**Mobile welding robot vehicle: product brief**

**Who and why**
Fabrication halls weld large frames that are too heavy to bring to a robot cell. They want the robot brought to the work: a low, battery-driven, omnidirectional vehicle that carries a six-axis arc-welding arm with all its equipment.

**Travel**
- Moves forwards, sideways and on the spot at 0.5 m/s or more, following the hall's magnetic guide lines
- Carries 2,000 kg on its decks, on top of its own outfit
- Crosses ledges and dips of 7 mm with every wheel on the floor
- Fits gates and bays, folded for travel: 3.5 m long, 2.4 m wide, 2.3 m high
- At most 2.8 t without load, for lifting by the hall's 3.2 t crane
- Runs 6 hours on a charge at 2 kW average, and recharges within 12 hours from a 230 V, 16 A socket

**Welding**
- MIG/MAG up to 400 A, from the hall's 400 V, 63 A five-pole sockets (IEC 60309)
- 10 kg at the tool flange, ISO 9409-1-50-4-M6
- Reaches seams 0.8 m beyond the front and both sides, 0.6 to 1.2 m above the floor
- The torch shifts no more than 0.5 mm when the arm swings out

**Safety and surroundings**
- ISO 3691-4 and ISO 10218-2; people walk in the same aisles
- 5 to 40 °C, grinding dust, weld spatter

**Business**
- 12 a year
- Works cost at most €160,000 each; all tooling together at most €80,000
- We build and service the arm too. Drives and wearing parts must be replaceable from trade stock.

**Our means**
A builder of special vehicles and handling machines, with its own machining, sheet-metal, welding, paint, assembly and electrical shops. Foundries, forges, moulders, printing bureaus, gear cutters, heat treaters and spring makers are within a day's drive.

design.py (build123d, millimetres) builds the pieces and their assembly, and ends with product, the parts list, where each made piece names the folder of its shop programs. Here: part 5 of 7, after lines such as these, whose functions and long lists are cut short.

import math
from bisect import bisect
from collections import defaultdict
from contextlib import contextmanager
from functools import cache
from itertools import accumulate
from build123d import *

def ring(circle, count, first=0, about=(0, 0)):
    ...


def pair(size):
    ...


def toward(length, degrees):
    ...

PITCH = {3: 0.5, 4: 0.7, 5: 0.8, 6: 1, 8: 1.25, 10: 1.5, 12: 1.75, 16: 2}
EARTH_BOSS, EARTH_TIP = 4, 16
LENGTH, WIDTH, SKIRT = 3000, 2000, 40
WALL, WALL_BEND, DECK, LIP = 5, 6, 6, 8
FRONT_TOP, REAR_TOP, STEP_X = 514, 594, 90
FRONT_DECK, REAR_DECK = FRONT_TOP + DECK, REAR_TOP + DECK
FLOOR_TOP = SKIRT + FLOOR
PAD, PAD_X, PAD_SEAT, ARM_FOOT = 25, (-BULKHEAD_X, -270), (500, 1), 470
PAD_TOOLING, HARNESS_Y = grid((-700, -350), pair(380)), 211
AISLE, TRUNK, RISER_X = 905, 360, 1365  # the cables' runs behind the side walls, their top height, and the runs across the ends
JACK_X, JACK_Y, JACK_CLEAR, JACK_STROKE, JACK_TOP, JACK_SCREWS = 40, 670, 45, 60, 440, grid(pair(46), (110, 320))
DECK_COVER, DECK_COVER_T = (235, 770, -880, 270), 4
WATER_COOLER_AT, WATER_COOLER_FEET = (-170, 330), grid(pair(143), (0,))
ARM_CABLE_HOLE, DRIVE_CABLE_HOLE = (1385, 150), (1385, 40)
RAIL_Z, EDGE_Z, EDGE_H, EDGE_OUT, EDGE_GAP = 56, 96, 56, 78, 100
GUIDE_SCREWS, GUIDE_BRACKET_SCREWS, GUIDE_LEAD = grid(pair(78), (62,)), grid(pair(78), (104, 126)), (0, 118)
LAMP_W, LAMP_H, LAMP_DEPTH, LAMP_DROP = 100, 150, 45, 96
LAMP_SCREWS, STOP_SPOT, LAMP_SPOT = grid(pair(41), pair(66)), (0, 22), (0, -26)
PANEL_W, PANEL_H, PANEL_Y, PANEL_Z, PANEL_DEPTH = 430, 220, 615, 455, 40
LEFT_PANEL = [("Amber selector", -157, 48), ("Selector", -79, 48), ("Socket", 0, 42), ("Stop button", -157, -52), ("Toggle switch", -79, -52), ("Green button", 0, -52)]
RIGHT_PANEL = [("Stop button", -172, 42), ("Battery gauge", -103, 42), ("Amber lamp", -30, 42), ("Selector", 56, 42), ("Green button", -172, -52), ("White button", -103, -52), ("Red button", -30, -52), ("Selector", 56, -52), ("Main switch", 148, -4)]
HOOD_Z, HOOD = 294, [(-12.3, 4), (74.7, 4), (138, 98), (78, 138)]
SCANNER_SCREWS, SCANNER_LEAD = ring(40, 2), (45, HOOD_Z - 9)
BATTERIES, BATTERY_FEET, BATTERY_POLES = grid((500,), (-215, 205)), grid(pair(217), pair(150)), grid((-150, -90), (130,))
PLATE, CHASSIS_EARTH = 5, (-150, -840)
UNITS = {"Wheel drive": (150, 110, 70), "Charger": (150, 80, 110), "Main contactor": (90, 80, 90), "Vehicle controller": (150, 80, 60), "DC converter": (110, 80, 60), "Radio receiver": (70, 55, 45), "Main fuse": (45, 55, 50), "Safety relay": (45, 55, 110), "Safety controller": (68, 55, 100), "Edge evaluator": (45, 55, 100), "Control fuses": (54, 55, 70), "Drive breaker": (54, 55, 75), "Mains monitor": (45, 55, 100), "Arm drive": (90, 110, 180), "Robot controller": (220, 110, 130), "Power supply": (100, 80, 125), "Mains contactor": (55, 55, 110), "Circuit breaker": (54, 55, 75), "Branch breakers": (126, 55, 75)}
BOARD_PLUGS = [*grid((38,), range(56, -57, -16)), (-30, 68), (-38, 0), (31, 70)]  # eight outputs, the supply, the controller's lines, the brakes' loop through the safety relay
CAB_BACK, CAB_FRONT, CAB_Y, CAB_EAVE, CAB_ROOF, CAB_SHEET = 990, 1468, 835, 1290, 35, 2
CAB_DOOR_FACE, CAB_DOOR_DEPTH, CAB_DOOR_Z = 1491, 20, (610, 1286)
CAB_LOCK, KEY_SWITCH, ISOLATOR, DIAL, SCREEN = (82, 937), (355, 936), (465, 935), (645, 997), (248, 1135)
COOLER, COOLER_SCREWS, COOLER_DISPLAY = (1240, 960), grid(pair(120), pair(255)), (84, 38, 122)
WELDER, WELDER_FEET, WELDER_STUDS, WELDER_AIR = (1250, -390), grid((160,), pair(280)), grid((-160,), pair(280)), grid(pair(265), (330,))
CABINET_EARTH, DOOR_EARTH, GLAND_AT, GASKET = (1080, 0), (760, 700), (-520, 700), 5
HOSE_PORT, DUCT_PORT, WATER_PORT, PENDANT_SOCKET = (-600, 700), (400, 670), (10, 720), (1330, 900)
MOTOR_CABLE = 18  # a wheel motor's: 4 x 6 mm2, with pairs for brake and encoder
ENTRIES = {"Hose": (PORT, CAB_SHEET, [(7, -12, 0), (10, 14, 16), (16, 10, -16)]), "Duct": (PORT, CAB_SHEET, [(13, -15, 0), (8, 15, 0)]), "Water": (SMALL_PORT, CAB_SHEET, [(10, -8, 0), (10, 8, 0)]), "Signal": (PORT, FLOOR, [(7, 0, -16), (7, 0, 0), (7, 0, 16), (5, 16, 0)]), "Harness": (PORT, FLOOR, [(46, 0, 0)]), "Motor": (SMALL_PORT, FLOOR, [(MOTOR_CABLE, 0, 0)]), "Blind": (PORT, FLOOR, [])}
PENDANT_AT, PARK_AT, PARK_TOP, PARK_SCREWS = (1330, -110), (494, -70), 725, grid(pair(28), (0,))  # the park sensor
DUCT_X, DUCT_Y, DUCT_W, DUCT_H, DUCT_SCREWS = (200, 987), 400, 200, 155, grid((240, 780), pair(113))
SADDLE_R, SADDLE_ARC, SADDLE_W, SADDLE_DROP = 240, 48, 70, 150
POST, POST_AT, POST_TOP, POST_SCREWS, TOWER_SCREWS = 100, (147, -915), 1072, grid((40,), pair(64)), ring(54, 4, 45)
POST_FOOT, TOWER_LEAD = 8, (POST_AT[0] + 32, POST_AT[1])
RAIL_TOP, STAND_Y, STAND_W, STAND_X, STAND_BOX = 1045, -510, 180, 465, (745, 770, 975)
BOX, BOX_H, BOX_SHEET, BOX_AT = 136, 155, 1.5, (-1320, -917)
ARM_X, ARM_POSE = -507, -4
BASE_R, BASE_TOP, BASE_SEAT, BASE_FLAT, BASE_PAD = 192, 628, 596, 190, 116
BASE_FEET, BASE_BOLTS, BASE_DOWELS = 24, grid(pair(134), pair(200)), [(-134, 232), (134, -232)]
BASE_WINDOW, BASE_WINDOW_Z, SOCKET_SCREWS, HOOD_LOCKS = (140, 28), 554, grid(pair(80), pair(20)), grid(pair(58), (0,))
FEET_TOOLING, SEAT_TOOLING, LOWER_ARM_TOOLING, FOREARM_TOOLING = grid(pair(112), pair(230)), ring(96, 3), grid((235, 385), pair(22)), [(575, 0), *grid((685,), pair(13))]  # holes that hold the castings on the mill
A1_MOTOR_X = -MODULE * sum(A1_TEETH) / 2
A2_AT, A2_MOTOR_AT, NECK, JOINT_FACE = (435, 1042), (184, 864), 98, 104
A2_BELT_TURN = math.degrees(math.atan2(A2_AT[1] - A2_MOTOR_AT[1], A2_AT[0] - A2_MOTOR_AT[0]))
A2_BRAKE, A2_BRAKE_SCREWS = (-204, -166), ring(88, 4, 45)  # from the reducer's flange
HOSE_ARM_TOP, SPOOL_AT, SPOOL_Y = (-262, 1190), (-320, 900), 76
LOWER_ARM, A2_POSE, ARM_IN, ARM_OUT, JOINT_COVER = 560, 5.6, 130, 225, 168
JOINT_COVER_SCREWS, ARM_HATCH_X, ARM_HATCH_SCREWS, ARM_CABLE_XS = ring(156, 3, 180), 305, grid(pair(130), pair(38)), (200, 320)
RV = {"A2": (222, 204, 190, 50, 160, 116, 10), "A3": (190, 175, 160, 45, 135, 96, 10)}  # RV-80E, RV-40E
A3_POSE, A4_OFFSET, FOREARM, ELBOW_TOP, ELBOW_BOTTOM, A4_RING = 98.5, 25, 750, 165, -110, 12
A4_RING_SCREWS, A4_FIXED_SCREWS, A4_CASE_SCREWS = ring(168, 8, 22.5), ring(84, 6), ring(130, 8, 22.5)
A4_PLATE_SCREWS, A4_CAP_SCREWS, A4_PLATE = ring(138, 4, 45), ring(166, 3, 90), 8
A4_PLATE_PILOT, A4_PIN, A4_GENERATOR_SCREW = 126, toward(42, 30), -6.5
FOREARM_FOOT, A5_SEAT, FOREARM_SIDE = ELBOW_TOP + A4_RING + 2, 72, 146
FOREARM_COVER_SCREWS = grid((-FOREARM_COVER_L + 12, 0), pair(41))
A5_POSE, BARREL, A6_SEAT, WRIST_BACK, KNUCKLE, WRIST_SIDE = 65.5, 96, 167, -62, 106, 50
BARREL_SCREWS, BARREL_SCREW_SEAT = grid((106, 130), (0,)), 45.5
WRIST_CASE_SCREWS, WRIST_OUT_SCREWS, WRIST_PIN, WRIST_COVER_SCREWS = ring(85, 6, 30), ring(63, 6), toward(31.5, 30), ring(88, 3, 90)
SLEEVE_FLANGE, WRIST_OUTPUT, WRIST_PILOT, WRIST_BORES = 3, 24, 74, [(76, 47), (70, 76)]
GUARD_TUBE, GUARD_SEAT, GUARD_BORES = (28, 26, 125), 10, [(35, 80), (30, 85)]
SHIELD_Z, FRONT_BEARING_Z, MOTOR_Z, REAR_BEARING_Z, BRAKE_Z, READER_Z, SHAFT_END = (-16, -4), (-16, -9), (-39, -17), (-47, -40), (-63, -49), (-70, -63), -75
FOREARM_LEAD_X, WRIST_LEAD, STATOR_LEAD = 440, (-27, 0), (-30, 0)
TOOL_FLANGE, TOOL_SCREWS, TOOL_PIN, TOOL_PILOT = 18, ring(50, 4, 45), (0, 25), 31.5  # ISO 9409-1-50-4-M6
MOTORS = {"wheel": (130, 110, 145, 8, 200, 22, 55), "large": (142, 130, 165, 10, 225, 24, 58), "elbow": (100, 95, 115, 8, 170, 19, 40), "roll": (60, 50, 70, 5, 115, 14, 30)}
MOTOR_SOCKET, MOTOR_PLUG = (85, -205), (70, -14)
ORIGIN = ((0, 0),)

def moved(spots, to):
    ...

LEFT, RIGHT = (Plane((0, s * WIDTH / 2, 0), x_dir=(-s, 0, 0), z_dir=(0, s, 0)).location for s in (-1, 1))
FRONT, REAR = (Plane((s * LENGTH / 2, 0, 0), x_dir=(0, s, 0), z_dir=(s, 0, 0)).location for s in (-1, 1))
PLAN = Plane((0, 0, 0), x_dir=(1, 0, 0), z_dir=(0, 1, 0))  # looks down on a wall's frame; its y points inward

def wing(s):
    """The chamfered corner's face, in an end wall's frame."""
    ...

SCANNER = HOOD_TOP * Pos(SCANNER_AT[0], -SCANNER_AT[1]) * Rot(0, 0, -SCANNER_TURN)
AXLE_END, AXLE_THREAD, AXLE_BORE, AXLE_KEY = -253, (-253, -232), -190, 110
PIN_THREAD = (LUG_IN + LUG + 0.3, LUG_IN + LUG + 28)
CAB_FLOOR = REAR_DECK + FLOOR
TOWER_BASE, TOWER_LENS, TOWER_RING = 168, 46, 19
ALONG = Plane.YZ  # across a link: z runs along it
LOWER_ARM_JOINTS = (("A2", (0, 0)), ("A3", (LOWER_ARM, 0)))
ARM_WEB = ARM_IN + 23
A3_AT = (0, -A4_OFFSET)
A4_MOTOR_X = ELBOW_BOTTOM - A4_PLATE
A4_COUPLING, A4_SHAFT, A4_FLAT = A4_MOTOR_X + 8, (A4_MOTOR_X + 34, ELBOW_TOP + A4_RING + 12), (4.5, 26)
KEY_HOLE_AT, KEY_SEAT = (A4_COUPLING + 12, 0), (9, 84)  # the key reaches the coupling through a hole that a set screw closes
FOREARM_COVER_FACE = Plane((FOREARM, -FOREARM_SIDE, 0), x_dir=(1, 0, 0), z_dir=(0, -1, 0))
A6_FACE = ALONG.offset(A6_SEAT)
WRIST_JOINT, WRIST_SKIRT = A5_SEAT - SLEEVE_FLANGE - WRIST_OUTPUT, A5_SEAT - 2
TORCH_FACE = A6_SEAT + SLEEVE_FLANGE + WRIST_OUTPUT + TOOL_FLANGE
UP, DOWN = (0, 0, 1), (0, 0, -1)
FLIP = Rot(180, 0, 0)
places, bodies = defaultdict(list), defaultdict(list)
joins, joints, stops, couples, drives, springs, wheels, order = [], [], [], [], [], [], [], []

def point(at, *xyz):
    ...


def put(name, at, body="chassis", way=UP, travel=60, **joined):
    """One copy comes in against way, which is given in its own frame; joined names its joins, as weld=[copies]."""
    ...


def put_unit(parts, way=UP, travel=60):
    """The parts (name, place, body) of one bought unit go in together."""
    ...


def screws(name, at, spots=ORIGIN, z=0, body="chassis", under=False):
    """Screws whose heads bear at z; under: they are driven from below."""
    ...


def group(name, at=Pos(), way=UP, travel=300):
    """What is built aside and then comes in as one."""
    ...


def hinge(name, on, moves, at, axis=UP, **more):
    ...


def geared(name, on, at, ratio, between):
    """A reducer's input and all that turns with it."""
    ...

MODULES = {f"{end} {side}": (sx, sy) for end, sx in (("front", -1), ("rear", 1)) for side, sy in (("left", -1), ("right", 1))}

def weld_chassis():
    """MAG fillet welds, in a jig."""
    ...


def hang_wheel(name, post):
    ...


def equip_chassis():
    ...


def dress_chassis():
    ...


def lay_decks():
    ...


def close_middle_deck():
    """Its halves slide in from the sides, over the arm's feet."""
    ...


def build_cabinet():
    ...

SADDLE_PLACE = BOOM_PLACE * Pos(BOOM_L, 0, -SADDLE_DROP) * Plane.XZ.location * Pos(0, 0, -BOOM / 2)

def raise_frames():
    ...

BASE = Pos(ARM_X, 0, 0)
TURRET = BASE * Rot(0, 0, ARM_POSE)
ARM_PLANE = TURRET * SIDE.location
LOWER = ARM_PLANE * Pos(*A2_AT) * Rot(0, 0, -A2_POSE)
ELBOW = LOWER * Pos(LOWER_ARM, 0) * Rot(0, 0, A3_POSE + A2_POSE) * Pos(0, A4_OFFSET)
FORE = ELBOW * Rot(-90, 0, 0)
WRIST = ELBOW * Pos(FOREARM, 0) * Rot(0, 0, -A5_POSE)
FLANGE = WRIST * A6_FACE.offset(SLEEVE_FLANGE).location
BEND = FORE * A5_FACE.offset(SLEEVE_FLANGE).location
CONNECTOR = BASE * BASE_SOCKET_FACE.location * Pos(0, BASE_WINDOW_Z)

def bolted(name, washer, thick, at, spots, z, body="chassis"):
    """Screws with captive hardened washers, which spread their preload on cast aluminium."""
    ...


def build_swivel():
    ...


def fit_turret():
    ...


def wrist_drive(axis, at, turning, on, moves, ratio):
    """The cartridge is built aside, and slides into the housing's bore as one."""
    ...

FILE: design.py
def build_forearm():
    forearm = put("Forearm", FORE, "forearm")
    put("Forearm grommet", FORE * PLAN.location * Pos(FOREARM_LEAD_X, 0, -65), "forearm", travel=20, press=forearm)
    for x, z in FOREARM_TOOLING:
        put("Blanking plug", FORE * PLAN.location * Pos(x, z, -76), "forearm", travel=15, press=forearm)
    by = wrist_drive("A5", BEND, WRIST * Pos(0, 0, A5_SEAT - SLEEVE_FLANGE) * FLIP, "forearm", "wrist", 80)
    put("Shaft cap", BEND * Pos(0, 0, 2), "A5 rotor", travel=25, press="Rotor shaft-1")
    screws("Cap screw M4x25", BEND, WRIST_CASE_SCREWS, 12, "forearm")
    hinge("A5", "forearm", "wrist", BEND, range=[-90 - A5_POSE, 135 - A5_POSE])
    drives.append({"joint": "A5", "by": by, "rated": 44, "peak": 95, "speed": 420, "brake": True})
    cover = FORE * FOREARM_COVER_FACE.location
    put("Forearm cover", cover, "forearm", travel=10)
    screws("Button screw M4x10, thread lock", cover, FOREARM_COVER_SCREWS, 3, "forearm")
    with group("wrist", WRIST, DOWN, 40):
        wrist = put("Wrist housing", WRIST, "wrist")
        floor = WRIST * A6_FACE.offset(-WRIST_BORES[-1][1]).location
        put("Guard seal", floor * Pos(0, 0, -4), "wrist", travel=90, press=wrist)
        put("Wrist grommet", floor * Pos(*WRIST_LEAD, -7), "wrist", travel=90, press=wrist)
        by = wrist_drive("A6", FLANGE, FLANGE, "wrist", "flange", 50)
        screws("Button screw M4x6, thread lock", WRIST, BARREL_SCREWS, BARREL_SCREW_SEAT, "wrist")
        put("Wrist cap", FLANGE, "wrist", travel=30)
        screws("Cap screw M4x30", FLANGE, WRIST_CASE_SCREWS, 17.5, "wrist")
        face = FLANGE * Pos(0, 0, WRIST_OUTPUT)
        with group("tool flange", face, travel=GUARD_TUBE[2]):
            flange = put("Tool flange", face, "flange")
            put("Guard tube", face * Pos(0, 0, GUARD_SEAT), "flange", DOWN, 20, glue=flange)
        screws("Cap screw M5x20, thread lock", face, WRIST_OUT_SCREWS, TOOL_FLANGE - 7, "flange")
    hinge("A6", "wrist", "flange", FLANGE, range=list(pair(210)))
    drives.append({"joint": "A6", "by": by, "rated": 27, "peak": 60, "speed": 720, "brake": True})
    screws("Cap screw M5x20, thread lock", WRIST, WRIST_OUT_SCREWS, WRIST_JOINT - 12, "wrist", under=True)
    put("Wrist cover", WRIST * Pos(0, 0, -WRIST_SIDE - 3), "wrist", DOWN, 10)
    screws("Button screw M4x10, thread lock", WRIST, WRIST_COVER_SCREWS, -WRIST_SIDE - 3, "wrist", under=True)
    roll = ELBOW * ALONG.offset(ELBOW_TOP + A4_RING).location
    case, _, generator = put_unit([("A4 reducer case", roll, "forearm"), ("A4 reducer hub", roll, "elbow"), ("A4 wave generator", roll, "A4 rotor")], DOWN, 50)
    screws("Cap screw M5x22", roll, A4_CASE_SCREWS, 14, "forearm", under=True)
    along = ELBOW * ALONG.location
    put("Roll shaft", along, "A4 rotor", DOWN, 30)
    screws("Set screw M4x10, thread lock", roll * Plane.YZ.location, [(0, A4_GENERATOR_SCREW)], A4_FLAT[0] + 10, "A4 rotor")
    put("Roll coupling", along, "A4 rotor", DOWN, 30)
    screws("Set screw M4x10, thread lock", along * Plane.YZ.location, [(0, A4_SHAFT[0] + 12)], A4_FLAT[0] + 10, "A4 rotor")
    hinge("A4", "elbow", "forearm", roll, range=list(pair(150)))
    geared("A4", "elbow", roll, 51, [generator, case])


def build_elbow():
    put("Elbow housing", ELBOW, "elbow")
    along = ELBOW * ALONG.location
    put("Roll ring", along * Pos(0, 0, ELBOW_TOP), "elbow", travel=15)
    screws("Countersunk screw M6x25", along, A4_RING_SCREWS, ELBOW_TOP + A4_RING, "elbow")
    with group("forearm", along, travel=320):
        build_forearm()
    screws("Cap screw M8x30", along, A4_FIXED_SCREWS, ELBOW_TOP - 5, "elbow", under=True)
    motor = along * Pos(0, 0, A4_MOTOR_X) * Rot(0, 0, 180)
    with group("roll motor", along, DOWN, 50):
        put("Roll motor plate", motor, "elbow")
        by = put_unit([("Roll motor", motor, "elbow"), ("Roll motor rotor", motor * Rot(0, 0, 180), "A4 rotor")], DOWN, 40)
        screws("Cap screw M5x14", motor, ring(MOTORS["roll"][2], 4, 45), -6, "elbow", under=True)
    screws("Cap screw M6x20", motor, A4_PLATE_SCREWS, 0, "elbow", under=True)
    key_way = ELBOW * Pos(*KEY_HOLE_AT)
    put("Set screw M4x6, thread lock", key_way * Pos(0, 0, MOTORS["roll"][5] / 2 + 6), "A4 rotor", travel=90)
    put("Set screw M8x10, thread lock", key_way * Pos(0, 0, KEY_SEAT[1]), "elbow", travel=20)
    cap = put("Roll motor cap", motor, "elbow", DOWN, 130)
    put("Park tag", motor * Pos(0, 0, -129), "elbow", DOWN, 10, glue=cap)
    screws("Cap screw M4x12", motor, A4_CAP_SCREWS, -5, "elbow", under=True)
    drives.append({"joint": "A4", "by": by, "rated": 70, "peak": 200, "speed": 420, "brake": True})
    face, motor = ELBOW * Pos(*A3_AT, JOINT_FACE), ELBOW * Pos(*A3_AT, -JOINT_FACE)
    _, output, shaft = put_unit([("A3 reducer case", face, "elbow"), ("A3 reducer output", LOWER * Pos(LOWER_ARM, 0, JOINT_FACE), "lower arm"), ("A3 reducer input", face, "A3 rotor")], travel=210)
    screws("Cap screw M8x30", face, ring(RV["A3"][1], 12, 15), 16, "elbow")
    by = put_unit([("Elbow motor", motor, "elbow"), ("Elbow motor rotor", motor, "A3 rotor")], DOWN, 50)
    screws("Cap screw M8x25", motor, ring(MOTORS["elbow"][2], 4, 45), -10, "elbow", under=True)
    hinge("A3", "lower arm", "elbow", face, DOWN, range=[-12, 234])
    geared("A3", "elbow", face, -100, [shaft, output])
    drives.append({"joint": "A3", "by": by, "rated": 360, "peak": 1000, "speed": 265, "brake": True})

def build_arm():
    for spot in BASE_DOWELS:
        put("Dowel 12x40", BASE * Pos(*spot, ARM_FOOT - 22), travel=30, press="Arm pad-1")
    with group("arm", travel=150):
        build_swivel()
        fit_turret()
        with group("lower arm", LOWER, travel=20):
            arm = put("Lower arm", LOWER, "lower arm")
            for axis, (x, y) in LOWER_ARM_JOINTS:
                put("Dowel 10x24", LOWER * Pos(x + RV[axis][5] / 2, y, ARM_IN - 7), "lower arm", DOWN, 20, press=arm)
            for x in ARM_CABLE_XS:
                put("Arm grommet", LOWER * Pos(x, 0, ARM_IN + 4), "lower arm", DOWN, 15, press=arm)
        bolted("Cap screw M10x35", "Hardened washer M10", 2, LOWER, ring(RV["A2"][5], 8, 22.5), ARM_WEB, "lower arm")
        with group("elbow", LOWER, DOWN, 40):
            build_elbow()
        bolted("Cap screw M10x35", "Hardened washer M10", 2, LOWER, ring(RV["A3"][5], 8, 22.5, (LOWER_ARM, 0)), ARM_WEB, "lower arm")
        for name, x, spots, thick in (("Joint cover", 0, JOINT_COVER_SCREWS, 3), ("Joint cover", LOWER_ARM, JOINT_COVER_SCREWS, 3), ("Arm hatch", ARM_HATCH_X, ARM_HATCH_SCREWS, 2)):
            put(name, LOWER * Pos(x, 0, ARM_OUT), "lower arm", travel=10)
            screws("Cover screw M5x10, thread lock", LOWER * Pos(x, 0, ARM_OUT), spots, thick, "lower arm")
    bolted("Cap screw M16x50", "Hardened washer M16", 3, BASE, BASE_BOLTS, ARM_FOOT + BASE_FEET)
    put("Base plug", CONNECTOR, travel=25)
    screws("Cap screw M6x60", CONNECTOR, HOOD_LOCKS, 56)
    mount = FLANGE * Pos(0, 0, WRIST_OUTPUT + TOOL_FLANGE)
    put("Collision mount", mount, "flange", travel=15)
    screws("Cap screw M6x25", mount, TOOL_SCREWS, 14, "flange")
    put_unit([(name, WRIST, "flange") for name in ("Torch neck", "Gas nozzle", "Seam sensor")], (1, 0, 0), 25)


PLUG_PLACE = Pos(-585, -545, FRONT_DECK + 54) * Plane.XZ.location


def build():
    posts = weld_chassis()
    for name in MODULES:
        hang_wheel(name, posts[name])
    equip_chassis()
    dress_chassis()
    nose = lay_decks()
    build_cabinet()
    raise_frames()
    build_arm()
    middle = close_middle_deck()
    with group("open box"):
        floor = put("Box floor", Pos(*BOX_AT, FRONT_DECK), rests=nose)
        for turn in (0, 180):
            put("Box wall", Pos(*BOX_AT, FRONT_DECK) * Rot(0, 0, turn), travel=BOX_H, weld=floor)
    put("Tool case", Pos(-1010, -695, FRONT_DECK), rests=nose)
    put("Water cooler", Pos(*WATER_COOLER_AT, FRONT_DECK), way=(0, 1, 0), travel=300)
    screws("Button screw M6x10, thread lock", Pos(*WATER_COOLER_AT, FRONT_DECK), WATER_COOLER_FEET, 4)
    put("Mains plug", PLUG_PLACE, way=(0, 1, 0), rests=middle[1])
    for lay in (wire_vehicle, wire_cabinet, lay_hoses, wire_arm):
        lay()


# ================================================================ Cables
# Supply rails
#   48 V, always live: two Batteries in parallel and the Main fuse (200 A, 50 mm2). The Charger joins here, through 40 A of the Control
#     fuses, so it charges with the vehicle switched off.
#   48 V control, 16 A: from the Main switch, ahead of the Main contactor, through the Control fuses to the DC converter. No stop cuts it.
#   48 V traction, 200 A: Main switch, Main contactor; from its four branch fuses the Wheel drives (40 A, 110 A peak; 10 mm2), each with
#     a fused outlet for the Jack beside it (7 A).
#   24 V, 20 A: DC converter; feeds Safety controller, Edge evaluator, Vehicle controller, Output board, Radio receiver, sensors and lamps.
#   24 V brakes, 2 A: from the Output board through two contacts of the Safety relay in series, and back to its four brake outputs.
#   230 V, 10 A: Socket to Charger.
#   400 V, 40 A: Mains plug, Isolator, Circuit breaker. Behind both Mains contactors in series: the Welding source (6 mm2), and the
#     Drive breaker (16 A) with six Arm drives (2.5 mm2). Ahead of them, through the Branch breakers: both coolers (230 V) and the Power
#     supply (24 V, 20 A: Robot controller, Touch screen, Teach pendant and, over the contactors' auxiliary contacts, the Torch cleaner).
#   Earth: from the mains lead to the cabinet's stud, and on to a stud on each door and on the chassis, which also takes the Charger's.
#     Each motor's cable has an earth core.
# Motors: each has one hybrid cable from its own drive, with power, brake and encoder cores (Wheel drives 1 to 4; Arm drives 1 to 6
#   for A1 to A6, over the Base plug). A2's also serves the Shoulder brake and its encoder: if that and the motor's differ, the belt has
#   failed and both brakes close. The Jacks have their own drives, on the Wheel drives' CAN. The Output board releases the four wheel
#   brakes, and lights the corner lamps and the tower's three lamps; the buzzer sounds with the red one.
# Inputs: stop buttons, scanners, Park sensor and Mains monitor run in two channels each to the Safety controller, and the eight runs of
#   8k2 safety edge (each corner in series with its neighbour) to the Edge evaluator, which reports to it. Guide sensors, panels and
#   Radio receiver go to the Vehicle controller. Key switch and Teach pendant, with its enabling switch and stop button, go to the Robot
#   controller's safety unit; collision switch and seam sensor reach it through hose package, Wire feeder and Welding source.
# Stop: the Safety controller drops the Safety relay, whose contacts open the Main contactor, the Wheel drives' STO inputs and the
#   brakes' supply. Through the Robot controller's safety unit it drops the Mains contactors and the Arm drives' STO inputs, which ends
#   motion, arc, wire feed and reaming. A green button resets it. It allows travel only while the Park sensor sees the folded arm, the
#   Mains monitor sees no mains and the Jacks are up, and frees the arm only while they are down.
# Welding: current, gas and cooling water go from the Welding source over the Base plug and up the swivel to the Wire feeder, and the
#   wire from its spool through the Wire pusher; all go on in the hose package, as TORCH_LINES, through the Guard tube to the torch. The
#   gas hose and the return lead end free: they are coupled to the hall's gas line and to the work at each station.
cables = []
BLACK_CORD, GREY_CORD, RED_CORD, ORANGE_CORD, EARTH_CORD = "#161616 rubber", "#77797c rubber", "#b01818 rubber", "#d86a14 rubber", "#7cb020 rubber"


def stations(route):
    """Points with their bodies; a body's name stands before the points that it carries."""
    body, out = "chassis", []
    for item in route:
        if isinstance(item, str):
            body = item
        elif not out or (Vector(*item) - out[-1][1]).length > 1:
            out.append((body, Vector(*item)))
    return out


def listed(d, finish, through):
    cables.append({"d": d, "finish": finish, "through": [[body, [round(v, 1) for v in at], [round(v, 3) + 0.0 for v in way.normalized()]] for body, at, way in through]})


def lead(d, finish, *route):
    """A cable that is laid in straight runs with round corners."""
    spots = stations(route)
    runs = [b - a for (_, a), (_, b) in zip(spots, spots[1:])]
    through = [(*spots[0], runs[0])]
    for k, (body, at) in enumerate(spots[1:-1]):
        before, after = runs[k], runs[k + 1]
        room = min(before.length * (0.95 if k == 0 else 0.48), after.length * (0.95 if k == len(runs) - 2 else 0.48))
        reach = min(3.5 * d * math.tan(math.radians(before.get_angle(after)) / 2), room)
        through += [(body, at - before.normalized() * reach, before), (body, at + after.normalized() * reach, after)] if reach > 1 else [(body, at, after)]
    listed(d, finish, through + [(*spots[-1], runs[-1])])


def hose(d, finish, *route):
    """A cable that hangs or lies in a smooth curve."""
    spots = stations(route)
    runs = [(b - a).normalized() for (_, a), (_, b) in zip(spots, spots[1:])]
    listed(d, finish, [(*spot, a + b) for spot, a, b in zip(spots, runs[:1] + runs, runs + runs[-1:])])


def stub(at, x, y, z, length):
    """From a terminal along its frame's z."""
    return [point(at, x, y, z), point(at, x, y, z + length)]


def terminal(name, k=1, x=0, row=1, length=45):
    """A place in a unit's upper (1) or lower (-1) row of terminals."""
    _, pitch, depth = UNITS[name]
    return stub(places[name][k - 1], x, row * (pitch - 24), depth + 10, length)


def behind(at, x=0, length=35):
    """A panel device's terminals."""
    return stub(at, x, 0, -40, -length)


def motor_socket(name, k, size, length=60):
    frame, *_, long, _, _ = MOTORS[size]
    return [point(places[name][k - 1], 0, 0.62 * frame + out, -0.82 * long) for out in (length, 0)]


def in_aisle(name, k=1, x=0, row=1):
    start = terminal(name, k, x, row)[0]
    return [start, (start[0], math.copysign(max(AISLE, abs(start[1]) + 40), start[1]), start[2])]


def along_aisle(start, x, lane, side=None):
    """From a unit's terminal to x in the aisle of that side, crossing amidships if it must."""
    x0, y, z0 = start[-1]
    z, far = TRUNK - 16 * lane, math.copysign(AISLE, side or y)
    rise = [(x0, y, z)] if abs(z - z0) > 90 else []
    across = [(8 * lane - 190, y, z), (8 * lane - 190, far, z)] if far * y < 0 else []
    return [*start, *rise, *across, (x, far, z)]


def link(d, finish, start, end, lane):
    """Between two units of the control plates."""
    (x0, y0, _), (x1, y1, z1) = start[-1], end[-1]
    if y0 * y1 > 0 and abs(x1 - x0) < 450:
        return lead(d, finish, *start, *end[::-1])
    way = along_aisle(start, x1, lane, y1)
    lead(d, finish, *(way if abs(way[-1][2] - z1) > 90 else way[:-1]), *end[::-1])


def wire_vehicle():
    near, far = ([stub(at, *pole, 282, 70) for pole in BATTERY_POLES] for at in places["Battery"])
    for k, (cord, end) in enumerate(((RED_CORD, terminal("Main fuse", length=80)), (BLACK_CORD, terminal("Main contactor", x=-20, length=60)))):
        lead(14, cord, *far[k], *near[k][::-1])
        (x, y, z), aside = near[k][1], 110 + 30 * k
        lead(14, cord, near[k][0], (x, y, z), (x, y - 110 - 30 * k, z), (aside, y - 110 - 30 * k, z), (aside, end[1][1] - 30, z), (end[1][0], end[1][1] - 30, z), (end[1][0], end[1][1] - 30, end[1][2]), end[0])
    switch = places["Main switch"][0]
    for k, start in enumerate((in_aisle("Main fuse", row=-1), in_aisle("Main contactor", x=20))):
        x, end = RISER_X - 35 - 25 * k, behind(switch, 4 - 8 * k)[0]
        lead(14, RED_CORD, *along_aisle(start, x, k), (x, end[1], TRUNK - 16 * k), (x, *end[1:]), end)
    x, end = RISER_X - 10, behind(switch, -4)[0]
    lead(9, RED_CORD, *along_aisle(in_aisle("Control fuses", x=-12), x, 2), (x, end[1], TRUNK - 32), (x, *end[1:]), end)
    link(9, RED_CORD, in_aisle("Main fuse", x=-10, row=-1), in_aisle("Control fuses", x=12), 11)
    link(9, BLACK_CORD, in_aisle("Main contactor", x=-30), in_aisle("Control fuses"), 11)  # their return, from the minus bar
    link(9, BLACK_CORD, in_aisle("Charger", row=-1), in_aisle("Control fuses", x=12, row=-1), 11)
    link(9, BLACK_CORD, in_aisle("Control fuses", x=-12, row=-1), in_aisle("DC converter"), 10)
    stud, start = (*CHASSIS_EARTH, FLOOR_TOP + EARTH_TIP), in_aisle("Charger", x=40, row=-1)
    lead(5, EARTH_CORD, *start, (CHASSIS_EARTH[0], *start[1][1:]), (*CHASSIS_EARTH, start[1][2]), stud)
    x, y = DRIVE_CABLE_HOLE[0], DRIVE_CABLE_HOLE[1] - 16
    lead(7, EARTH_CORD, *cabinet_earth(), (x, y, CAB_FLOOR + 70), (x, y, TRUNK - 40), (x, -AISLE, TRUNK - 40), (CHASSIS_EARTH[0], -AISLE, TRUNK - 40), (*CHASSIS_EARTH, TRUNK - 90), stud)
    for k, (name, (sx, sy)) in enumerate(MODULES.items()):
        plate = {(-1, -1): 1, (1, -1): 2, (1, 1): 3, (-1, 1): 4}[sx, sy]
        link(12, BLACK_CORD, in_aisle("Main contactor", x=16 * k - 24, row=-1), in_aisle("Wheel drive", plate, -30), 1 + k)
        link(6, GREY_CORD, in_aisle("Vehicle controller", x=10 * k - 45), in_aisle("Wheel drive", plate, 10), 5 + k)
        link(5, GREY_CORD, board_terminal(k), in_aisle("Wheel drive", plate, 35), 5 + k)
        link(5, GREY_CORD, in_aisle("Safety relay", x=4 * k - 14, row=-1), in_aisle("Wheel drive", plate, 48), 9 + k)
        start = terminal("Wheel drive", plate, row=-1, length=65)
        x, y, _ = start[1]
        plug = motor_socket("Wheel motor", k + 1, "wheel", 90)
        lead(MOTOR_CABLE, ORANGE_CORD, *start, (x, y, TRUNK + 60), (x, sy * 640, TRUNK + 60), (x, sy * 560, TRUNK + 15), (x, plug[0][1], TRUNK + 15), (sx * 900, plug[0][1], TRUNK + 15), f"{name} swing arm", *plug)
        start, end = terminal("Wheel drive", plate, -45), stub(places["Jack"][k], JACK_X, 0, JACK_TOP, 45)
        lead(8, BLACK_CORD, *start, (*start[1][:2], end[1][2]), *end[::-1])
    for lane, name in enumerate(("Safety controller", "Radio receiver", "Vehicle controller", "Edge evaluator")):
        link(7, GREY_CORD, in_aisle("DC converter", x=15 * lane - 30, row=-1), in_aisle(name, row=-1), 9 + lane)
    link(7, GREY_CORD, in_aisle("DC converter", x=30, row=-1), board_terminal(8), 12)
    link(7, GREY_CORD, in_aisle("Vehicle controller", x=45, row=-1), board_terminal(9), 12)
    link(6, GREY_CORD, in_aisle("Safety relay", x=10, row=-1), in_aisle("Main contactor"), 12)
    link(6, GREY_CORD, in_aisle("Safety relay", x=10), board_terminal(10), 11)
    link(6, GREY_CORD, in_aisle("Radio receiver"), in_aisle("Vehicle controller", x=-45, row=-1), 8)
    for name, x in (("Safety relay", 20), ("Edge evaluator", -20), ("Vehicle controller", -10)):
        link(6, GREY_CORD, in_aisle("Safety controller", x=x, row=-1), in_aisle(name, x=-14), 7)
    safety, edges, control = lambda k: in_aisle("Safety controller", x=4 * k - 20), lambda k: in_aisle("Edge evaluator", x=3 * k - 8), lambda k: in_aisle("Vehicle controller", x=6 * k)
    way = along_aisle(safety(6), PARK_AT[0], -4)
    lead(5, GREY_CORD, *way, (PARK_AT[0], 640, way[-1][2]), (PARK_AT[0], 600, FRONT_TOP + 30), (*PARK_AT, FRONT_TOP + 30), (*PARK_AT, REAR_DECK + DECK_COVER_T))
    (x, y), end = moved([DRIVE_CABLE_HOLE], (16, 0))[0], in_cabinet("Mains monitor", row=-1, plane=DRIVE_CABLE_HOLE[0] + 16)
    way = along_aisle(safety(7), x, 5, 1)
    lead(5, GREY_CORD, *way, (x, y, way[-1][2]), (x, y, end[1][2]), *end[::-1])
    for k, at in enumerate(places["Lamp recess"]):
        x, y, _ = at.position
        for source, spot in ((safety(k), STOP_SPOT), (board_terminal(4), LAMP_SPOT)):
            end = behind(at * Pos(*spot, 3 - LAMP_DEPTH), length=60)
            lead(5, GREY_CORD, *along_aisle(source, math.copysign(1280, x), 2 + k, y), (math.copysign(1290, x), 0.82 * y, end[1][2] - 45), *end[::-1])
    for k, end in enumerate((FRONT, REAR)):
        corner = end * wing(-1)
        x, y, _ = corner.position
        lead(4, GREY_CORD, *along_aisle(safety(4 + k), math.copysign(1280, x), 6, y), point(corner, *SCANNER_LEAD, -90), point(corner, *SCANNER_LEAD, 20), point(corner * SCANNER, -27, 0, SCANNER_LEAD[1] - HOOD_Z))
    for k, face in enumerate((LEFT, RIGHT, FRONT, REAR)):
        (x, z), inside = GUIDE_LEAD, point(face, *GUIDE_LEAD, -95 if k < 2 else RISER_X - LENGTH / 2)
        outsides = [[(x, z + 3, 22), (40, z + 3, 22), (40, 96, 20)], *[[(x + 3 * s, z - 2, 30), (s * 60, EDGE_Z + 10, 30), (s * EDGE_GAP, EDGE_Z + 10, 30)] for s in (-1, 1)]]
        for source, outside in zip((control(k), edges(2 * k), edges(2 * k + 1)), outsides):
            way = along_aisle(source, inside[0], 7 + k, inside[1] if k < 2 else 1)
            lead(4, BLACK_CORD, *way, (inside[0], inside[1], way[-1][2]), point(face, *outside[0][:2], -95 if k < 2 else RISER_X - LENGTH / 2), *[point(face, *p) for p in outside])
    for y, devices in ((-PANEL_Y, LEFT_PANEL), (PANEL_Y, RIGHT_PANEL)):
        frames = [(name, REAR * Pos(y + dx, PANEL_Z + dz, 2 - WALL - PANEL_DEPTH)) for name, dx, dz in devices if name != "Main switch"]
        for k, (name, at) in enumerate(frames):
            source, d = {"Stop button": (safety(8 + (y > 0)), 5), "Socket": (in_aisle("Charger"), 9)}.get(name, (control(4 + k % 4), 5))
            end = behind(at, length=1417 - RISER_X + 12 - 3 * k)
            way = along_aisle(source, end[1][0], 1 + k, y)
            lead(d, GREY_CORD, *way, (*end[1][:2], way[-1][2]), *end[::-1])
    for k, offset in enumerate(ring(5, 3)):
        (x, y), top = moved([TOWER_LEAD, POST_AT], offset)
        lead(4, GREY_CORD, *along_aisle(board_terminal(5 + k), x, 0, -1)[:-1], (x, y, TRUNK), (x, y, REAR_DECK + 60), (*top, REAR_DECK + 160), (*top, POST_TOP + TOWER_BASE))
    for k, source in enumerate((control(8), safety(10))):
        x, y = DRIVE_CABLE_HOLE[0], DRIVE_CABLE_HOLE[1] + 16 * k
        way, end = along_aisle(source, x, 3 + k, 1), terminal("Robot controller", x=-70 + 16 * k, row=-1, length=x - 1195)
        lead(7, GREY_CORD, *way, (x, y, way[-1][2]), (x, y, end[1][2]), *end[::-1])


def board_terminal(k):
    start = point(places["Output board"][0], *BOARD_PLUGS[k], 1.6)
    return [start, (start[0], math.copysign(AISLE, start[1]), start[2])]


def in_cabinet(name, k=1, x=0, row=1, plane=1310):
    start = terminal(name, k, x, row)[0]
    return [start, (plane, *start[1:])]


def cabinet_earth():
    return [(*CABINET_EARTH, CAB_FLOOR + z) for z in (EARTH_TIP, 70)]


def welder_socket(x, z, length=110):
    return [(WELDER[0] + x, WELDER[1] + 340 + out, CAB_FLOOR + z) for out in (0, length)]


def wire_cabinet():
    doors = Plane.YZ.offset(CAB_DOOR_FACE).location
    jumpers = [(14, ("Circuit breaker", 1, 0, -1), ("Mains contactor", 1, 0, 1)), (14, ("Mains contactor", 1, 0, -1), ("Mains contactor", 2, 0, 1)), (14, ("Circuit breaker", 1, -12, -1), ("Branch breakers", 1, 0, 1)), (8, ("Branch breakers", 1, -30, -1), ("Power supply", 1, 0, 1)), (6, ("Power supply", 1, 0, -1), ("Robot controller", 1, 60, -1))]
    jumpers += [(5, ("Robot controller", 1, 10 * k + 10, -1), ("Mains contactor", k, 14, -1)) for k in (1, 2)]
    jumpers += [(7, ("Power supply", 1, 25, -1), ("Mains contactor", 1, -16, 1)), (7, ("Mains contactor", 1, -16, -1), ("Mains contactor", 2, -16, 1))]
    jumpers += [(14, ("Mains contactor", 2, -6, -1), ("Drive breaker", 1, 0, -1)), (11, ("Drive breaker", 1, 0, 1), ("Arm drive", 6, 20, -1)), (6, ("Robot controller", 1, 0, 1), ("Arm drive", 1, -20, 1))]
    jumpers += [(d, ("Arm drive", k, 20, row), ("Arm drive", k + 1, -20, row)) for k in range(1, 6) for d, row in ((11, -1), (6, 1))]
    for d, a, b in jumpers:
        lead(d, BLACK_CORD if d > 7 else GREY_CORD, *in_cabinet(*a), *in_cabinet(*b)[::-1])
    lead(16, BLACK_CORD, *in_cabinet("Mains contactor", 2, 4, -1, 1300), welder_socket(50, 99)[0])
    lead(7, GREY_CORD, *in_cabinet("Robot controller", x=-60), *welder_socket(60, 286)[::-1])
    lead(8, BLACK_CORD, *in_cabinet("Branch breakers", x=30, row=-1, plane=1340), (1340, 700, 1200), (1340, -600, 1200), (COOLER[0], -750, COOLER[1] + 170), (COOLER[0], -CAB_Y, COOLER[1] + 170))
    for d, source, (y, z), depth in ((6, ("Robot controller", 1, 40, 1), SCREEN, -38), (5, ("Robot controller", 1, 60, 1), KEY_SWITCH, -40), (16, ("Circuit breaker", 1, 10, 1), ISOLATOR, -40), (8, ("Mains monitor", 1, 0, 1), ISOLATOR, -40)):  # the monitor is on its incoming side
        lead(d, BLACK_CORD, *in_cabinet(*source, plane=1290), (1290, 785, z + 130), (1400, 785, z + 130), "right cabinet door", (1400, y, z + 130), *stub(doors, y, z, depth, -52)[::-1])
    socket, roof = places["Pendant socket"][0], CAB_EAVE + CAB_ROOF
    lead(7, GREY_CORD, *in_cabinet("Robot controller", x=-30, plane=PENDANT_SOCKET[0]), *behind(socket, length=60)[::-1])
    hose(9, BLACK_CORD, point(places["Teach pendant"][0], 0, 185, 14), (PENDANT_AT[0], 130, roof + 10), *coil((1290, 420, roof + 5), 150, 210, 2.25, 6, -45), (1335, 760, roof + 9), (1330, CAB_Y + 15, roof + 9), (1330, CAB_Y + 90, roof - 90), (1330, CAB_Y + 130, PENDANT_SOCKET[1] + 70), *stub(socket, 0, 0, 50, 25)[::-1])
    start, (y, z) = in_cabinet("Mains contactor", 2, -16, -1, 1260), moved([HOSE_PORT], ENTRIES["Hose"][2][0][1:])[0]
    lead(7, GREY_CORD, *start, (1260, start[1][1], 1140), (1260, 0, 1140), (1075, -100, 1140), (1075, -560, 1140), (1075, -560, z + 60), (1060, y, z), (790, y, z), (790, y - 12, 1120), (700, STAND_Y - 40, 1120), (700, STAND_Y - 40, 1172))
    lead(7, EARTH_CORD, (CAB_BACK + 20, *GLAND_AT), (1065, *GLAND_AT), (1065, -400, CAB_FLOOR + 70), *cabinet_earth()[::-1])
    for s, door in ((-1, "left cabinet door"), (1, "right cabinet door")):
        y, z = s * DOOR_EARTH[0], DOOR_EARTH[1]
        lead(6, EARTH_CORD, *cabinet_earth(), (1435, 0, CAB_FLOOR + 70), (1435, y + s * 20, CAB_FLOOR + 40), (1340, y + s * 20, CAB_FLOOR + 40), (1340, y + s * 20, z + 20), door, *stub(doors, y, z, -CAB_SHEET - EARTH_TIP, -45)[::-1])


def coil(centre, rx, ry, turns, rise, first=0, way=1):
    """Turns that lie on one another, each a little off the last."""
    steps = [(k / 8, math.radians(first + 45 * k * way)) for k in range(round(8 * turns) + 1)]
    return [(centre[0] + rx * (1 - 0.05 * t) * math.cos(a) + 14 * math.sin(2.4 * t), centre[1] + ry * (1 - 0.06 * t) * math.sin(a), centre[2] + rise * t) for t, a in steps]


def over_the_saddle(z, lift):
    return ["boom", *[point(SADDLE_PLACE * Pos(0, -SADDLE_R), *toward(SADDLE_R + lift, turn), z) for turn in (125, 106, 90, 74, 55)], "chassis"]


def through_the_back(kind, port, k):
    """Straight through its own hole of an entry in the cabinet's back wall."""
    _, y, z = ENTRIES[kind][2][k]
    return [(CAB_BACK + x, port[0] + y, port[1] + z) for x in (30, 10, -12, -26)]


def lay_hoses():
    """What hangs over the boom and lies on the deck."""
    (y, z), deck = HOSE_PORT, FRONT_DECK
    isolator = stub(Plane.YZ.offset(CAB_DOOR_FACE).location, *ISOLATOR, -40, -60)
    lead(16, BLACK_CORD, "right cabinet door", *isolator, (1391, 770, 1140), "chassis", (1270, 770, 1140), (1360, 0, 1160), (1085, -100, 1160), (1085, GLAND_AT[0], 1160), (1085, *GLAND_AT), (CAB_BACK + 20, *GLAND_AT))
    hose(28, "#26282a rubber", (CAB_BACK + 20, *GLAND_AT), (965, *GLAND_AT), (945, *GLAND_AT), (900, GLAND_AT[0] - 9, z), (840, GLAND_AT[0] - 50, z), (815, y - 50, z - 3), (855, y - 140, z - 8), (925, -810, 685), (966, -905, 700), (968, -990, 760), (925, -1026, 870), (820, -1026, 990), (690, -990, 1120), *over_the_saddle(30, 15), (190, -770, 1030), (120, -600, 850), (-10, -470, 705), (-150, -420, 590), (-330, -400, deck + 19), (-440, -560, deck + 19), (-560, -720, deck + 19), (-690, -700, deck + 50), (-790, -640, 690), (-1000, -600, 690), (-1190, -650, 690), (-1180, -790, 690), (-950, -800, 690), (-760, -770, 660), (-660, -660, 590), (-720, -480, 620), (-900, -440, 700), (-1110, -560, 810), (-1260, -700, 740), (-1225, -860, 690), (-1130, -915, 580), (-980, -935, deck + 19), (-800, -930, deck + 19), (-640, -830, deck + 45), (-610, -720, 640), (-760, -720, 735), (-1000, -830, 740), (-1170, -740, 745), (-1100, -500, 770), (-900, -380, 825), (-790, -300, 770), (-720, -215, 660), (-630, -225, 585), point(PLUG_PLACE, 0, 0, -240), point(PLUG_PLACE, 0, 0, -190))
    cooler = places["Water cooler"][0]
    hose(10, "#e4e6e8 rubber", (WELDER[0] - 145, y + 24, z + 12), *through_the_back("Hose", HOSE_PORT, 1), (890, y - 90, z + 16), (925, -810, 715), (955, -900, 735), (956, -980, 770), (915, -1006, 835), (820, -1004, 945), (670, -990, 1100), *over_the_saddle(8, 6), (205, -830, 1030), (205, -835, 846), (275, -860, 768), (397, -870, 742), (531, -880, 825), (578, -880, 1006), (493, -890, 1160), (373, -900, 1190), (240, -880, 1150), (110, -835, 1040), (78, -860, 800), (60, -930, 620), (-30, -960, deck + 30), (-90, -860, deck + 12), (-20, -600, deck + 9), (20, -200, deck + 9), (10, 150, deck + 20), point(cooler, 170, -60, 70), point(cooler, 130, -40, 80))
    turns = [(x, y, z + 0.4 * (x + 80)) for x, y, z in coil((95, -915, deck + 34), 178, 108, 3.25, 17, 225, -1)]
    hose(16, BLACK_CORD, (WELDER[0] - 145, y + 20, z - 14), *through_the_back("Hose", HOSE_PORT, 2), (890, y - 90, z - 36), (925, -810, 655), (960, -900, 660), (956, -985, 695), (900, -1015, 755), (790, -1012, 870), (690, -1005, 985), (600, -950, 1120), *over_the_saddle(9, 19), (205, -880, 1140), (262, -950, 1055), (328, -975, 943), (310, -985, 812), (223, -1000, 770), (90, -1005, 715), (10, -1005, 610), *turns[1:], (215, -845, 722), (275, -915, 715), (262, -1000, 670), (240, -1030, 600), (197, -1032, 522))
    y, z = DUCT_PORT

    def down_the_duct(dy):
        return [(1130, y + dy, z), (1040, y + dy, z), (960, y + dy, z), (700, y + dy, z - 20), (DUCT_X[0], y + dy, REAR_DECK + 20), (90, y + dy - 10, REAR_DECK + 15)]

    hose(13, "#14302e rubber", *welder_socket(-20, 60), (1230, 300, z), *down_the_duct(-15), (30, 200, deck + 25), (-10, -150, deck + 24), (-60, -480, deck + 24), *coil((-260, -800, deck + 9), 215, 175, 3, 14, 10, -1), (-110, -900, deck + 58), (-260, -900, deck + 66), (-370, -965, deck + 50), (-400, -1022, deck + 18), (-405, -1036, deck - 35))
    for k, s in enumerate((-1, 1)):  # the cooling water leaves on the welding source's side, away from the rack
        wall, low = through_the_back("Water", WATER_PORT, k), REAR_DECK + DECK_COVER_T + 6
        start, side = welder_socket(20 * s - 80, WATER_PORT[1] - CAB_FLOOR)[0], 225 + 8 * s
        lead(10, BLACK_CORD, start, (start[0], *wall[0][1:]), (900, *wall[0][1:]), (730, side, low), (60, side, low), point(cooler, 185, 8 * s - 85, 90), point(cooler, 130, 8 * s - 85, 90))
    hose(8, BLACK_CORD, *in_cabinet("Branch breakers", row=-1, plane=1230), (1270, 560, z + 30), *down_the_duct(15), point(cooler, 185, 75, 95), point(cooler, 130, 75, 90))


def into_the_arm(d, finish, k, start, *onward):
    """One lead from the cabinet under the deck to the base's plug, and one from its socket up the cable tube and on; place 0 is the bundle's middle.
    The second is held at the socket and on the turret only, and twists over the whole length between."""
    dx, dy = toward(16.5, 36 * k) if k else (0, 0)
    (x, y), z, rise = moved([ARM_CABLE_HOLE], (dx, dy))[0], TRUNK + dx, (ARM_X + 2.6 * dx, HARNESS_Y + 0.45 * dy)
    lead(d, finish, start[0], (x, *start[1][1:]), (x, y, min(start[0][2] - 70, 700)), (x, y, z), (1200, dy, z), (ARM_X + 330, dy, z), (*rise, z), (*rise, BASE_WINDOW_Z - 28))
    level = BASE_WINDOW_Z + 0.45 * dy
    lead(d, finish, (rise[0], BASE_FLAT - 14, level), (rise[0], BASE_FLAT - 45, level), (ARM_X + dx, 85 + dy, ARM_FOOT + 32 + dy), (ARM_X + dx, dy, ARM_FOOT + 32 + dy), "turret", (ARM_X + dx, dy, 800), *onward)


# The hose package's spare metre hangs free behind the lower arm; it is drawn as riding on that arm
SPARE_HOSE = [(90, 165, -130), (170, 70, -270), (215, -110, -300), (260, -245, -200), (250, -225, -50), (205, -70, -10), (165, 130, -10)]
# The lines in the hose package (diameter, place): together 24 across, and 44% of the guard tube's bore. The current's copper braid runs
# inside the returning water, as in any water-cooled torch. They lie loose in their sleeve, so the whole package takes the flange's twist.
TORCH_LINES = {"current and water back": (12, -5.5, 0), "signal": (7, 8, 0), "water out": (6, 0.5, 8.5), "gas": (6, -1.5, -8.5), "wire": (6, 4.5, -6)}

def wire_arm():
    turret = lambda *spots: [point(TURRET, *spot) for spot in spots]
    drive = lambda k: in_cabinet("Arm drive", k, row=-1)
    plug = lambda k, length: [point(places["Motor plug"][k], -MOTOR_PLUG[0] - out, 0, MOTOR_PLUG[1]) for out in (length, 0)]
    into_the_arm(11, BLACK_CORD, 6, drive(1), *turret((-30, -190, 800), (A1_MOTOR_X, -190, 800)), *plug(0, 37))
    into_the_arm(11, BLACK_CORD, 8, drive(2), *turret((0, -165, 790), (10, -165, 900)), *plug(1, 20))
    brake = ARM_PLANE * Pos(*A2_AT, JOINT_FACE + A2_BRAKE[1] - 8) * Rot(0, 0, 180 + A2_BELT_TURN)
    lead(6, GREY_CORD, "turret", *[point(places["Arm motor"][1], *spot) for spot in ((-12, MOTOR_SOCKET[0], -172), (-50, MOTOR_SOCKET[0], -172), (-86, 40, -150), (-86, -60, -60))], point(brake, 110, 0, 0), point(brake, 52, 0, 0))
    elbow = {3: [(0, y, -243) for y in (125, 37)], 4: [(-120, 110, -150), (-212, 0, -130), (-212, 0, -37)], 5: [(60, 120, -130), (120, 20, -130), (190, -30, -260), (320, 90, -230)], 6: [(60, 135, -110), (150, 140, -20)]}
    for axis, (dx, dy) in zip(elbow, ring(16, 4, 45)):
        into, out = [[(x + dx, dy, z) for z in zs] for x, zs in zip(ARM_CABLE_XS, ((40, 185 + dx), (185 + dx, -140)))]
        out += [(x + dx, y + dy, z + dy) for x, y, z in ((325, -190, -170), (325, -190, -290), (315, -10, -270))]  # slack for A3
        tail = {5: ["forearm", *[point(FORE, *spot) for spot in ((330, 95, 0), (FOREARM_LEAD_X, 20, 0), (FOREARM_LEAD_X, -102, 0), (600, -106, 0), (660, -140, 0), (FOREARM + WRIST_LEAD[0] - 4.5, -141, 0))]], 6: ["wrist", *[point(WRIST, *spot) for spot in ((-420, -150, 0), (-250, -40, 0), (-110, -16.5, 0), (0, -16.5, 0), (50, WRIST_LEAD[0], 0), (A6_SEAT + SLEEVE_FLANGE + SHAFT_END, WRIST_LEAD[0], 0))]]}.get(axis, [])
        into_the_arm(10 if axis == 3 else 7, BLACK_CORD, axis - 2, drive(axis), *turret((-20 + dx, 135 + dy, 830), (-40 + dx, 135 + dy, 985), (150, 30 + dy, 1075 + dx), (330, 20 + dy, 1175 + dx), (470, 60 + dy, 1195 + dx), (520, 230 + dy, 1160 + dx), (635 + dx, 230 + dy, 1025 + dy)), "lower arm", *[point(LOWER, *spot) for spot in into + out], "elbow", *[point(ELBOW, *spot) for spot in elbow[axis]], *tail)
    for body, at in (("forearm", BEND), ("wrist", FLANGE)):
        lead(4, BLACK_CORD, body, point(at, *STATOR_LEAD, MOTOR_Z[0]), point(at, *STATOR_LEAD, READER_Z[1]))
    into_the_arm(20, BLACK_CORD, 0, welder_socket(135, 220), *turret((-38, 0, 870), (-38, 0, 1040), (-255, 30, 1040), (-255, 30, 870)))
    into_the_arm(7, GREY_CORD, 5, welder_socket(120, 270), *turret((-38, -30, 870), (-38, -30, 1000), (-235, -20, 1000), (-235, -20, 870)))
    for k, y, height in ((7, -40, 160), (9, -47, 175), (10, -54, 190)):  # gas, water out, water back
        into_the_arm(6, BLACK_CORD, k, welder_socket(120, height), *turret((-38, y, 860), (-38, y, 990), (-246, y, 990), (-246, y, 870)))
    hose(8, BLACK_CORD, "turret", *turret((-230, 139, 1020), (-195, 125, 1075), (-182, 30, 1085), (-182, -35, 1045), (-182, -69, 1041)))
    lead(6, "#d8c8a8 rubber", "turret", *turret((-228, -55, 870), (-228, -55, 940), (-235, -94, 985), (-200, -94, 1023)))
    lead(5, GREY_CORD, "turret", *turret((-218, -66, 870), (-218, -66, 930), (-215, -90, 975), (-184, -92, 1009)))
    top = TURRET * Pos(HOSE_ARM_TOP[0], -JOINT_FACE - 6, HOSE_ARM_TOP[1] + 8)
    lead(20, BLACK_CORD, "turret", *turret((-285, 0, 870), (-285, 0, 1020), (-378, -87, 1110)), point(top, -116, 23, 48))
    sleeve = ["turret", point(top, -40, 23, 97), point(top, 10, 23, 92), *turret((-170, -80, 1235), (-65, -50, 1155), (50, -20, 1112), (170, -30, 1160), (295, -30, 1205))]
    rear = [point(WRIST, x, y, 0) for x, y in ((-250, 0), (-150, 0), (WRIST_BACK, 0))]
    spare = [point(LOWER, *spot) for spot in SPARE_HOSE]
    hose(34, BLACK_CORD, *sleeve, *turret((430, 20, 1215)), "lower arm", *spare, "wrist", point(WRIST, -400, -160, 0), *rear)
    hose(46, "#303234 rubber", *sleeve)
    hose(60, "#24262a rubber", "wrist", *rear)
    for d, y, z in TORCH_LINES.values():
        lead(d, BLACK_CORD, "wrist", point(WRIST, WRIST_BACK, y, z), point(WRIST, TORCH_FACE + 24, y, z))


# ================================================================ The product
STEEL = "mild steel S235"
SHEET = "steel DC01"
ALUMINIUM = "aluminium 6061-T6"
CAST_ALUMINIUM = "aluminium A356"
STAINLESS = "stainless steel 304"
RED = "#d0101e paint"
YELLOW = "#f2ae0c paint"
PALE = "#c4c4b6 paint"
DARK = "#4a4a4a paint"
BLACK = "#1c1c1e plastic"
ARM_RED = "#c81e2a paint"


def made(folder, material, finish, **more):
    return {"folder": folder, "material": material, "finish": finish, **more}


def bought(name, finish=None, **more):
    return {"bought": name, **({"finish": finish} if finish else {}), **more}


def threads(m, spots, z0, z1, male=False, pitch=None, on=Plane.XY):
    return [{"male": male, "d": m, "pitch": pitch or PITCH[m], "from": point(on.location, x, y, z0), "to": point(on.location, x, y, z1)} for x, y in spots]


BARREL_THREAD = threads(22, ORIGIN, 0, -14, True, 1.5)
PIECES = {
    "Floor plate": made("floor_plate", STEEL, RED),
    "Long beam": made("long_beam", STEEL, RED),
    "Pad bearer": made("pad_bearer", STEEL, RED),
    "Outer bearer": made("outer_bearer", STEEL, RED),
    "Arm pad": made("arm_pad", STEEL, RED),
    "Spring post": made("spring_post", STEEL, RED),
    "Cross member": made("cross_member", STEEL, RED),
    "Rear cross member": made("rear_cross_member", STEEL, RED),
    "Side wall": made("side_wall", STEEL, RED),
    "Front wall": made("front_wall", STEEL, RED),
    "Rear wall": made("rear_wall", STEEL, RED),
    "Lifting pad": made("lifting_pad", STEEL, RED),
    "Door stop": made("door_stop", STEEL, RED),
    "Side door": made("side_door", STEEL, RED),
    "Rear deck": made("rear_deck", STEEL, RED),
    "Guide bracket": made("guide_bracket", STEEL, RED),
    "Cabinet floor": made("cabinet_floor", STEEL, RED),
    "Door lip": made("door_lip", STEEL, RED),
    "Hood tab": made("hood_tab", STEEL, RED),
    "Panel pan": made("panel_pan", SHEET, RED),
    "Corner hatch": made("corner_hatch", SHEET, RED),
    "Middle hatch": made("middle_hatch", SHEET, RED),
    "Scanner hood": made("scanner_hood", SHEET, RED),
    "Side rail": made("side_rail", SHEET, RED),
    "End rail": made("end_rail", SHEET, RED),
    "Corner rail": made("corner_rail", SHEET, RED),
    "Cabinet shell": made("cabinet_shell", SHEET, RED),
    "Cabinet frame": made("cabinet_frame", SHEET, RED),
    "Cabinet roof": made("cabinet_roof", SHEET, RED),
    "Left cabinet door": made("left_cabinet_door", SHEET, RED),
    "Right cabinet door": made("right_cabinet_door", SHEET, RED),
    "Cable duct": made("cable_duct", SHEET, RED),
    "Cable guard": made("cable_guard", SHEET, RED),
    "Nose deck": made("nose_deck", STEEL, DARK),
    "Middle deck": made("middle_deck", STEEL, DARK),
    "Deck cover": made("deck_cover", STEEL, DARK),
    "Long strip": made("long_strip", "HDPE", BLACK),
    "Short strip": made("short_strip", "HDPE", BLACK),
    "Rear strip": made("rear_strip", "HDPE", BLACK),
    "Bulkhead": made("bulkhead", "structural steel S355", RED),
    "Pivot lug": made("pivot_lug", "structural steel S355", RED),
    "Pin keeper": made("pin_keeper", STEEL, RED),
    "Lamp recess": made("lamp_recess", "PA12", BLACK),
    "Pull recess": made("pull_recess", "PA12", BLACK),
    "Left panel": made("left_panel", STAINLESS, "#a8a8a0 paint"),
    "Right panel": made("right_panel", STAINLESS, "#a8a8a0 paint"),
    "Status dial": made("status_dial", "aluminium 5052-H32", "#d8dadc paint"),
    "Box floor": made("box_floor", STAINLESS, "stainless steel"),
    "Box wall": made("box_wall", STAINLESS, "stainless steel"),
    "Control plate": made("control_plate", STEEL, "zinc steel"),
    "Rack plate": made("rack_plate", STEEL, "zinc steel"),
    "Output board": made("output_board", "FR4", "green plastic"),
    "Swing plate": made("swing_plate", "structural steel S355", DARK),
    "Pivot tube": made("pivot_tube", "structural steel S355", DARK),
    "Spring shelf": made("spring_shelf", "structural steel S355", DARK),
    "Spring seat": made("spring_seat", "structural steel S355", DARK),
    "Rod sleeve": made("rod_sleeve", STEEL, "zinc steel"),
    "Bearing housing": made("bearing_housing", "structural steel S355", "blackened steel"),
    "Bearing cap": made("bearing_cap", ALUMINIUM, "aluminium"),
    "Inner spacer": made("inner_spacer", "structural steel S355", "blackened steel"),
    "Outer spacer": made("outer_spacer", "structural steel S355", "blackened steel"),
    "Wheel axle": made("wheel_axle", "steel C45", "blackened steel", threads=threads(65, ORIGIN, *AXLE_THREAD, True, 2)),
    "Wheel hub": made("wheel_hub", "steel C45", "blackened steel"),
    "Wheel washer": made("wheel_washer", STEEL, "zinc steel"),
    "Left wheel disc": made("left_wheel_disc", ALUMINIUM, "aluminium"),
    "Right wheel disc": made("right_wheel_disc", ALUMINIUM, "aluminium"),
    "Roller core": made("roller_core", ALUMINIUM, "aluminium"),
    "Roller tread": made("roller_tread", "TPU", "#202020 plastic"),
    "Roller axle": made("roller_axle", "hardened shaft steel", "steel"),
    "Pivot pin": made("pivot_pin", "steel C45", "blackened steel", threads=threads(24, ORIGIN, PIN_THREAD[1], PIN_THREAD[0] + 6, True, 3)),
    "Suspension spring": made("suspension_spring", "spring steel", "blackened steel"),
    "Foot plate": made("foot_plate", STEEL, YELLOW),
    "Frame upright": made("frame_upright", STEEL, YELLOW),
    "Frame knee": made("frame_knee", STEEL, YELLOW),
    "Frame top": made("frame_top", STEEL, YELLOW),
    "Frame brace": made("frame_brace", STEEL, YELLOW),
    "Cross rail": made("cross_rail", STEEL, YELLOW),
    "Frame sleeve": made("frame_sleeve", STEEL, YELLOW),
    "Boom plate": made("boom_plate", STEEL, "#f0cc14 paint"),
    "Boom lug": made("boom_lug", STEEL, "#f0cc14 paint"),
    "Boom knuckle": made("boom_knuckle", STEEL, "#f0cc14 paint"),
    "Boom": made("boom", STEEL, "#f0cc14 paint"),
    "Saddle hanger": made("saddle_hanger", STEEL, "#f0cc14 paint"),
    "Hose saddle": made("hose_saddle", STEEL, "#f0cc14 paint"),
    "Hose keeper": made("hose_keeper", STEEL, "#f0cc14 paint"),
    "Post foot": made("post_foot", STEEL, "#f0cc14 paint"),
    "Signal post": made("signal_post", STEEL, "#f0cc14 paint"),
    "Post cap": made("post_cap", STEEL, "#f0cc14 paint"),
    "Post tab": made("post_tab", STEEL, "#f0cc14 paint"),
    "Stand beam": made("stand_beam", STEEL, PALE),
    "Stand box": made("stand_box", STEEL, PALE),
    "Stand side": made("stand_side", STEEL, PALE),
    "Stand front": made("stand_front", STEEL, PALE),
    "Stand back": made("stand_back", STEEL, PALE),
    "Stand post": made("stand_post", STEEL, PALE),
    "Post sleeve": made("post_sleeve", STEEL, PALE),
    "Drive plate": made("drive_plate", STEEL, PALE),
    "Tension block": made("tension_block", STEEL, "zinc steel"),
    "Feeder platform": made("feeder_platform", STEEL, PALE),
    "Spool upright": made("spool_upright", STEEL, PALE),
    "Hose arm": made("hose_arm", STEEL, PALE),
    "Hose arm top": made("hose_arm_top", STEEL, PALE),
    "Arm base": made("arm_base", CAST_ALUMINIUM, PALE),
    "Turret": made("turret", CAST_ALUMINIUM, PALE),
    "Shoulder housing": made("shoulder_housing", CAST_ALUMINIUM, PALE),
    "Lower arm": made("lower_arm", CAST_ALUMINIUM, PALE),
    "Elbow housing": made("elbow_housing", CAST_ALUMINIUM, PALE),
    "Forearm": made("forearm", CAST_ALUMINIUM, ARM_RED),
    "Wrist housing": made("wrist_housing", CAST_ALUMINIUM, ARM_RED),
    "Turret lid": made("turret_lid", "aluminium 5052-H32", PALE),
    "Base cover": made("base_cover", STAINLESS, "stainless steel"),
    "Belt cover": made("belt_cover", SHEET, PALE),
    "Joint cover": made("joint_cover", "aluminium 5052-H32", ARM_RED),
    "Arm hatch": made("arm_hatch", "aluminium 5052-H32", PALE),
    "Forearm cover": made("forearm_cover", "aluminium 5052-H32", ARM_RED),
    "Wrist cover": made("wrist_cover", "aluminium 5052-H32", ARM_RED),
    "Centre gear": made("centre_gear", "alloy steel 42CrMo4", "steel"),
    "Pinion": made("pinion", "alloy steel 42CrMo4", "steel"),
    "Cable tube": made("cable_tube", ALUMINIUM, "aluminium"),
    "Roll ring": made("roll_ring", ALUMINIUM, PALE),
    "Roll shaft": made("roll_shaft", "steel C45", "blackened steel"),
    "Roll motor plate": made("roll_motor_plate", ALUMINIUM, PALE),
    "Roll motor cap": made("roll_motor_cap", "PA12", "#a01822 paint"),
    "Rotor shaft": made("rotor_shaft", "stainless steel 303", "stainless steel"),
    "Motor sleeve": made("motor_sleeve", ALUMINIUM, "aluminium"),
    "Front shield": made("front_shield", ALUMINIUM, "aluminium"),
    "Guard tube": made("guard_tube", STAINLESS, "stainless steel"),
    "Wrist cap": made("wrist_cap", ALUMINIUM, ARM_RED),
    "Tool flange": made("tool_flange", "stainless steel 303", "stainless steel"),
    "Pivot hinge pin": bought("concealed weld-on pivot hinge, 6 mm pin", RED, material=STEEL, grams=30),
    "Pivot hinge eye": bought("concealed weld-on pivot hinge, 6 mm pin", RED, material=STEEL, grams=25),
    "Cabinet hinge pin": bought("knurled hinge pin 7 x 60", "zinc steel", material=STEEL, grams=20),
    "Cabinet hinge eye": bought("door leaf of a weld-on cabinet hinge with 120 degree stop", RED, material=STEEL, grams=45),
    "Cabinet hinge fork": bought("frame leaf of a weld-on cabinet hinge with 120 degree stop", RED, material=STEEL, grams=75),
    "Vent": bought("snap-in louvred filter grille 150 x 150", "#cfcabb plastic", material="ABS", grams=180),
    "Latch body": bought("key-locking quarter-turn swing handle latch with detent", "chrome", threads=BARREL_THREAD, grams=160),
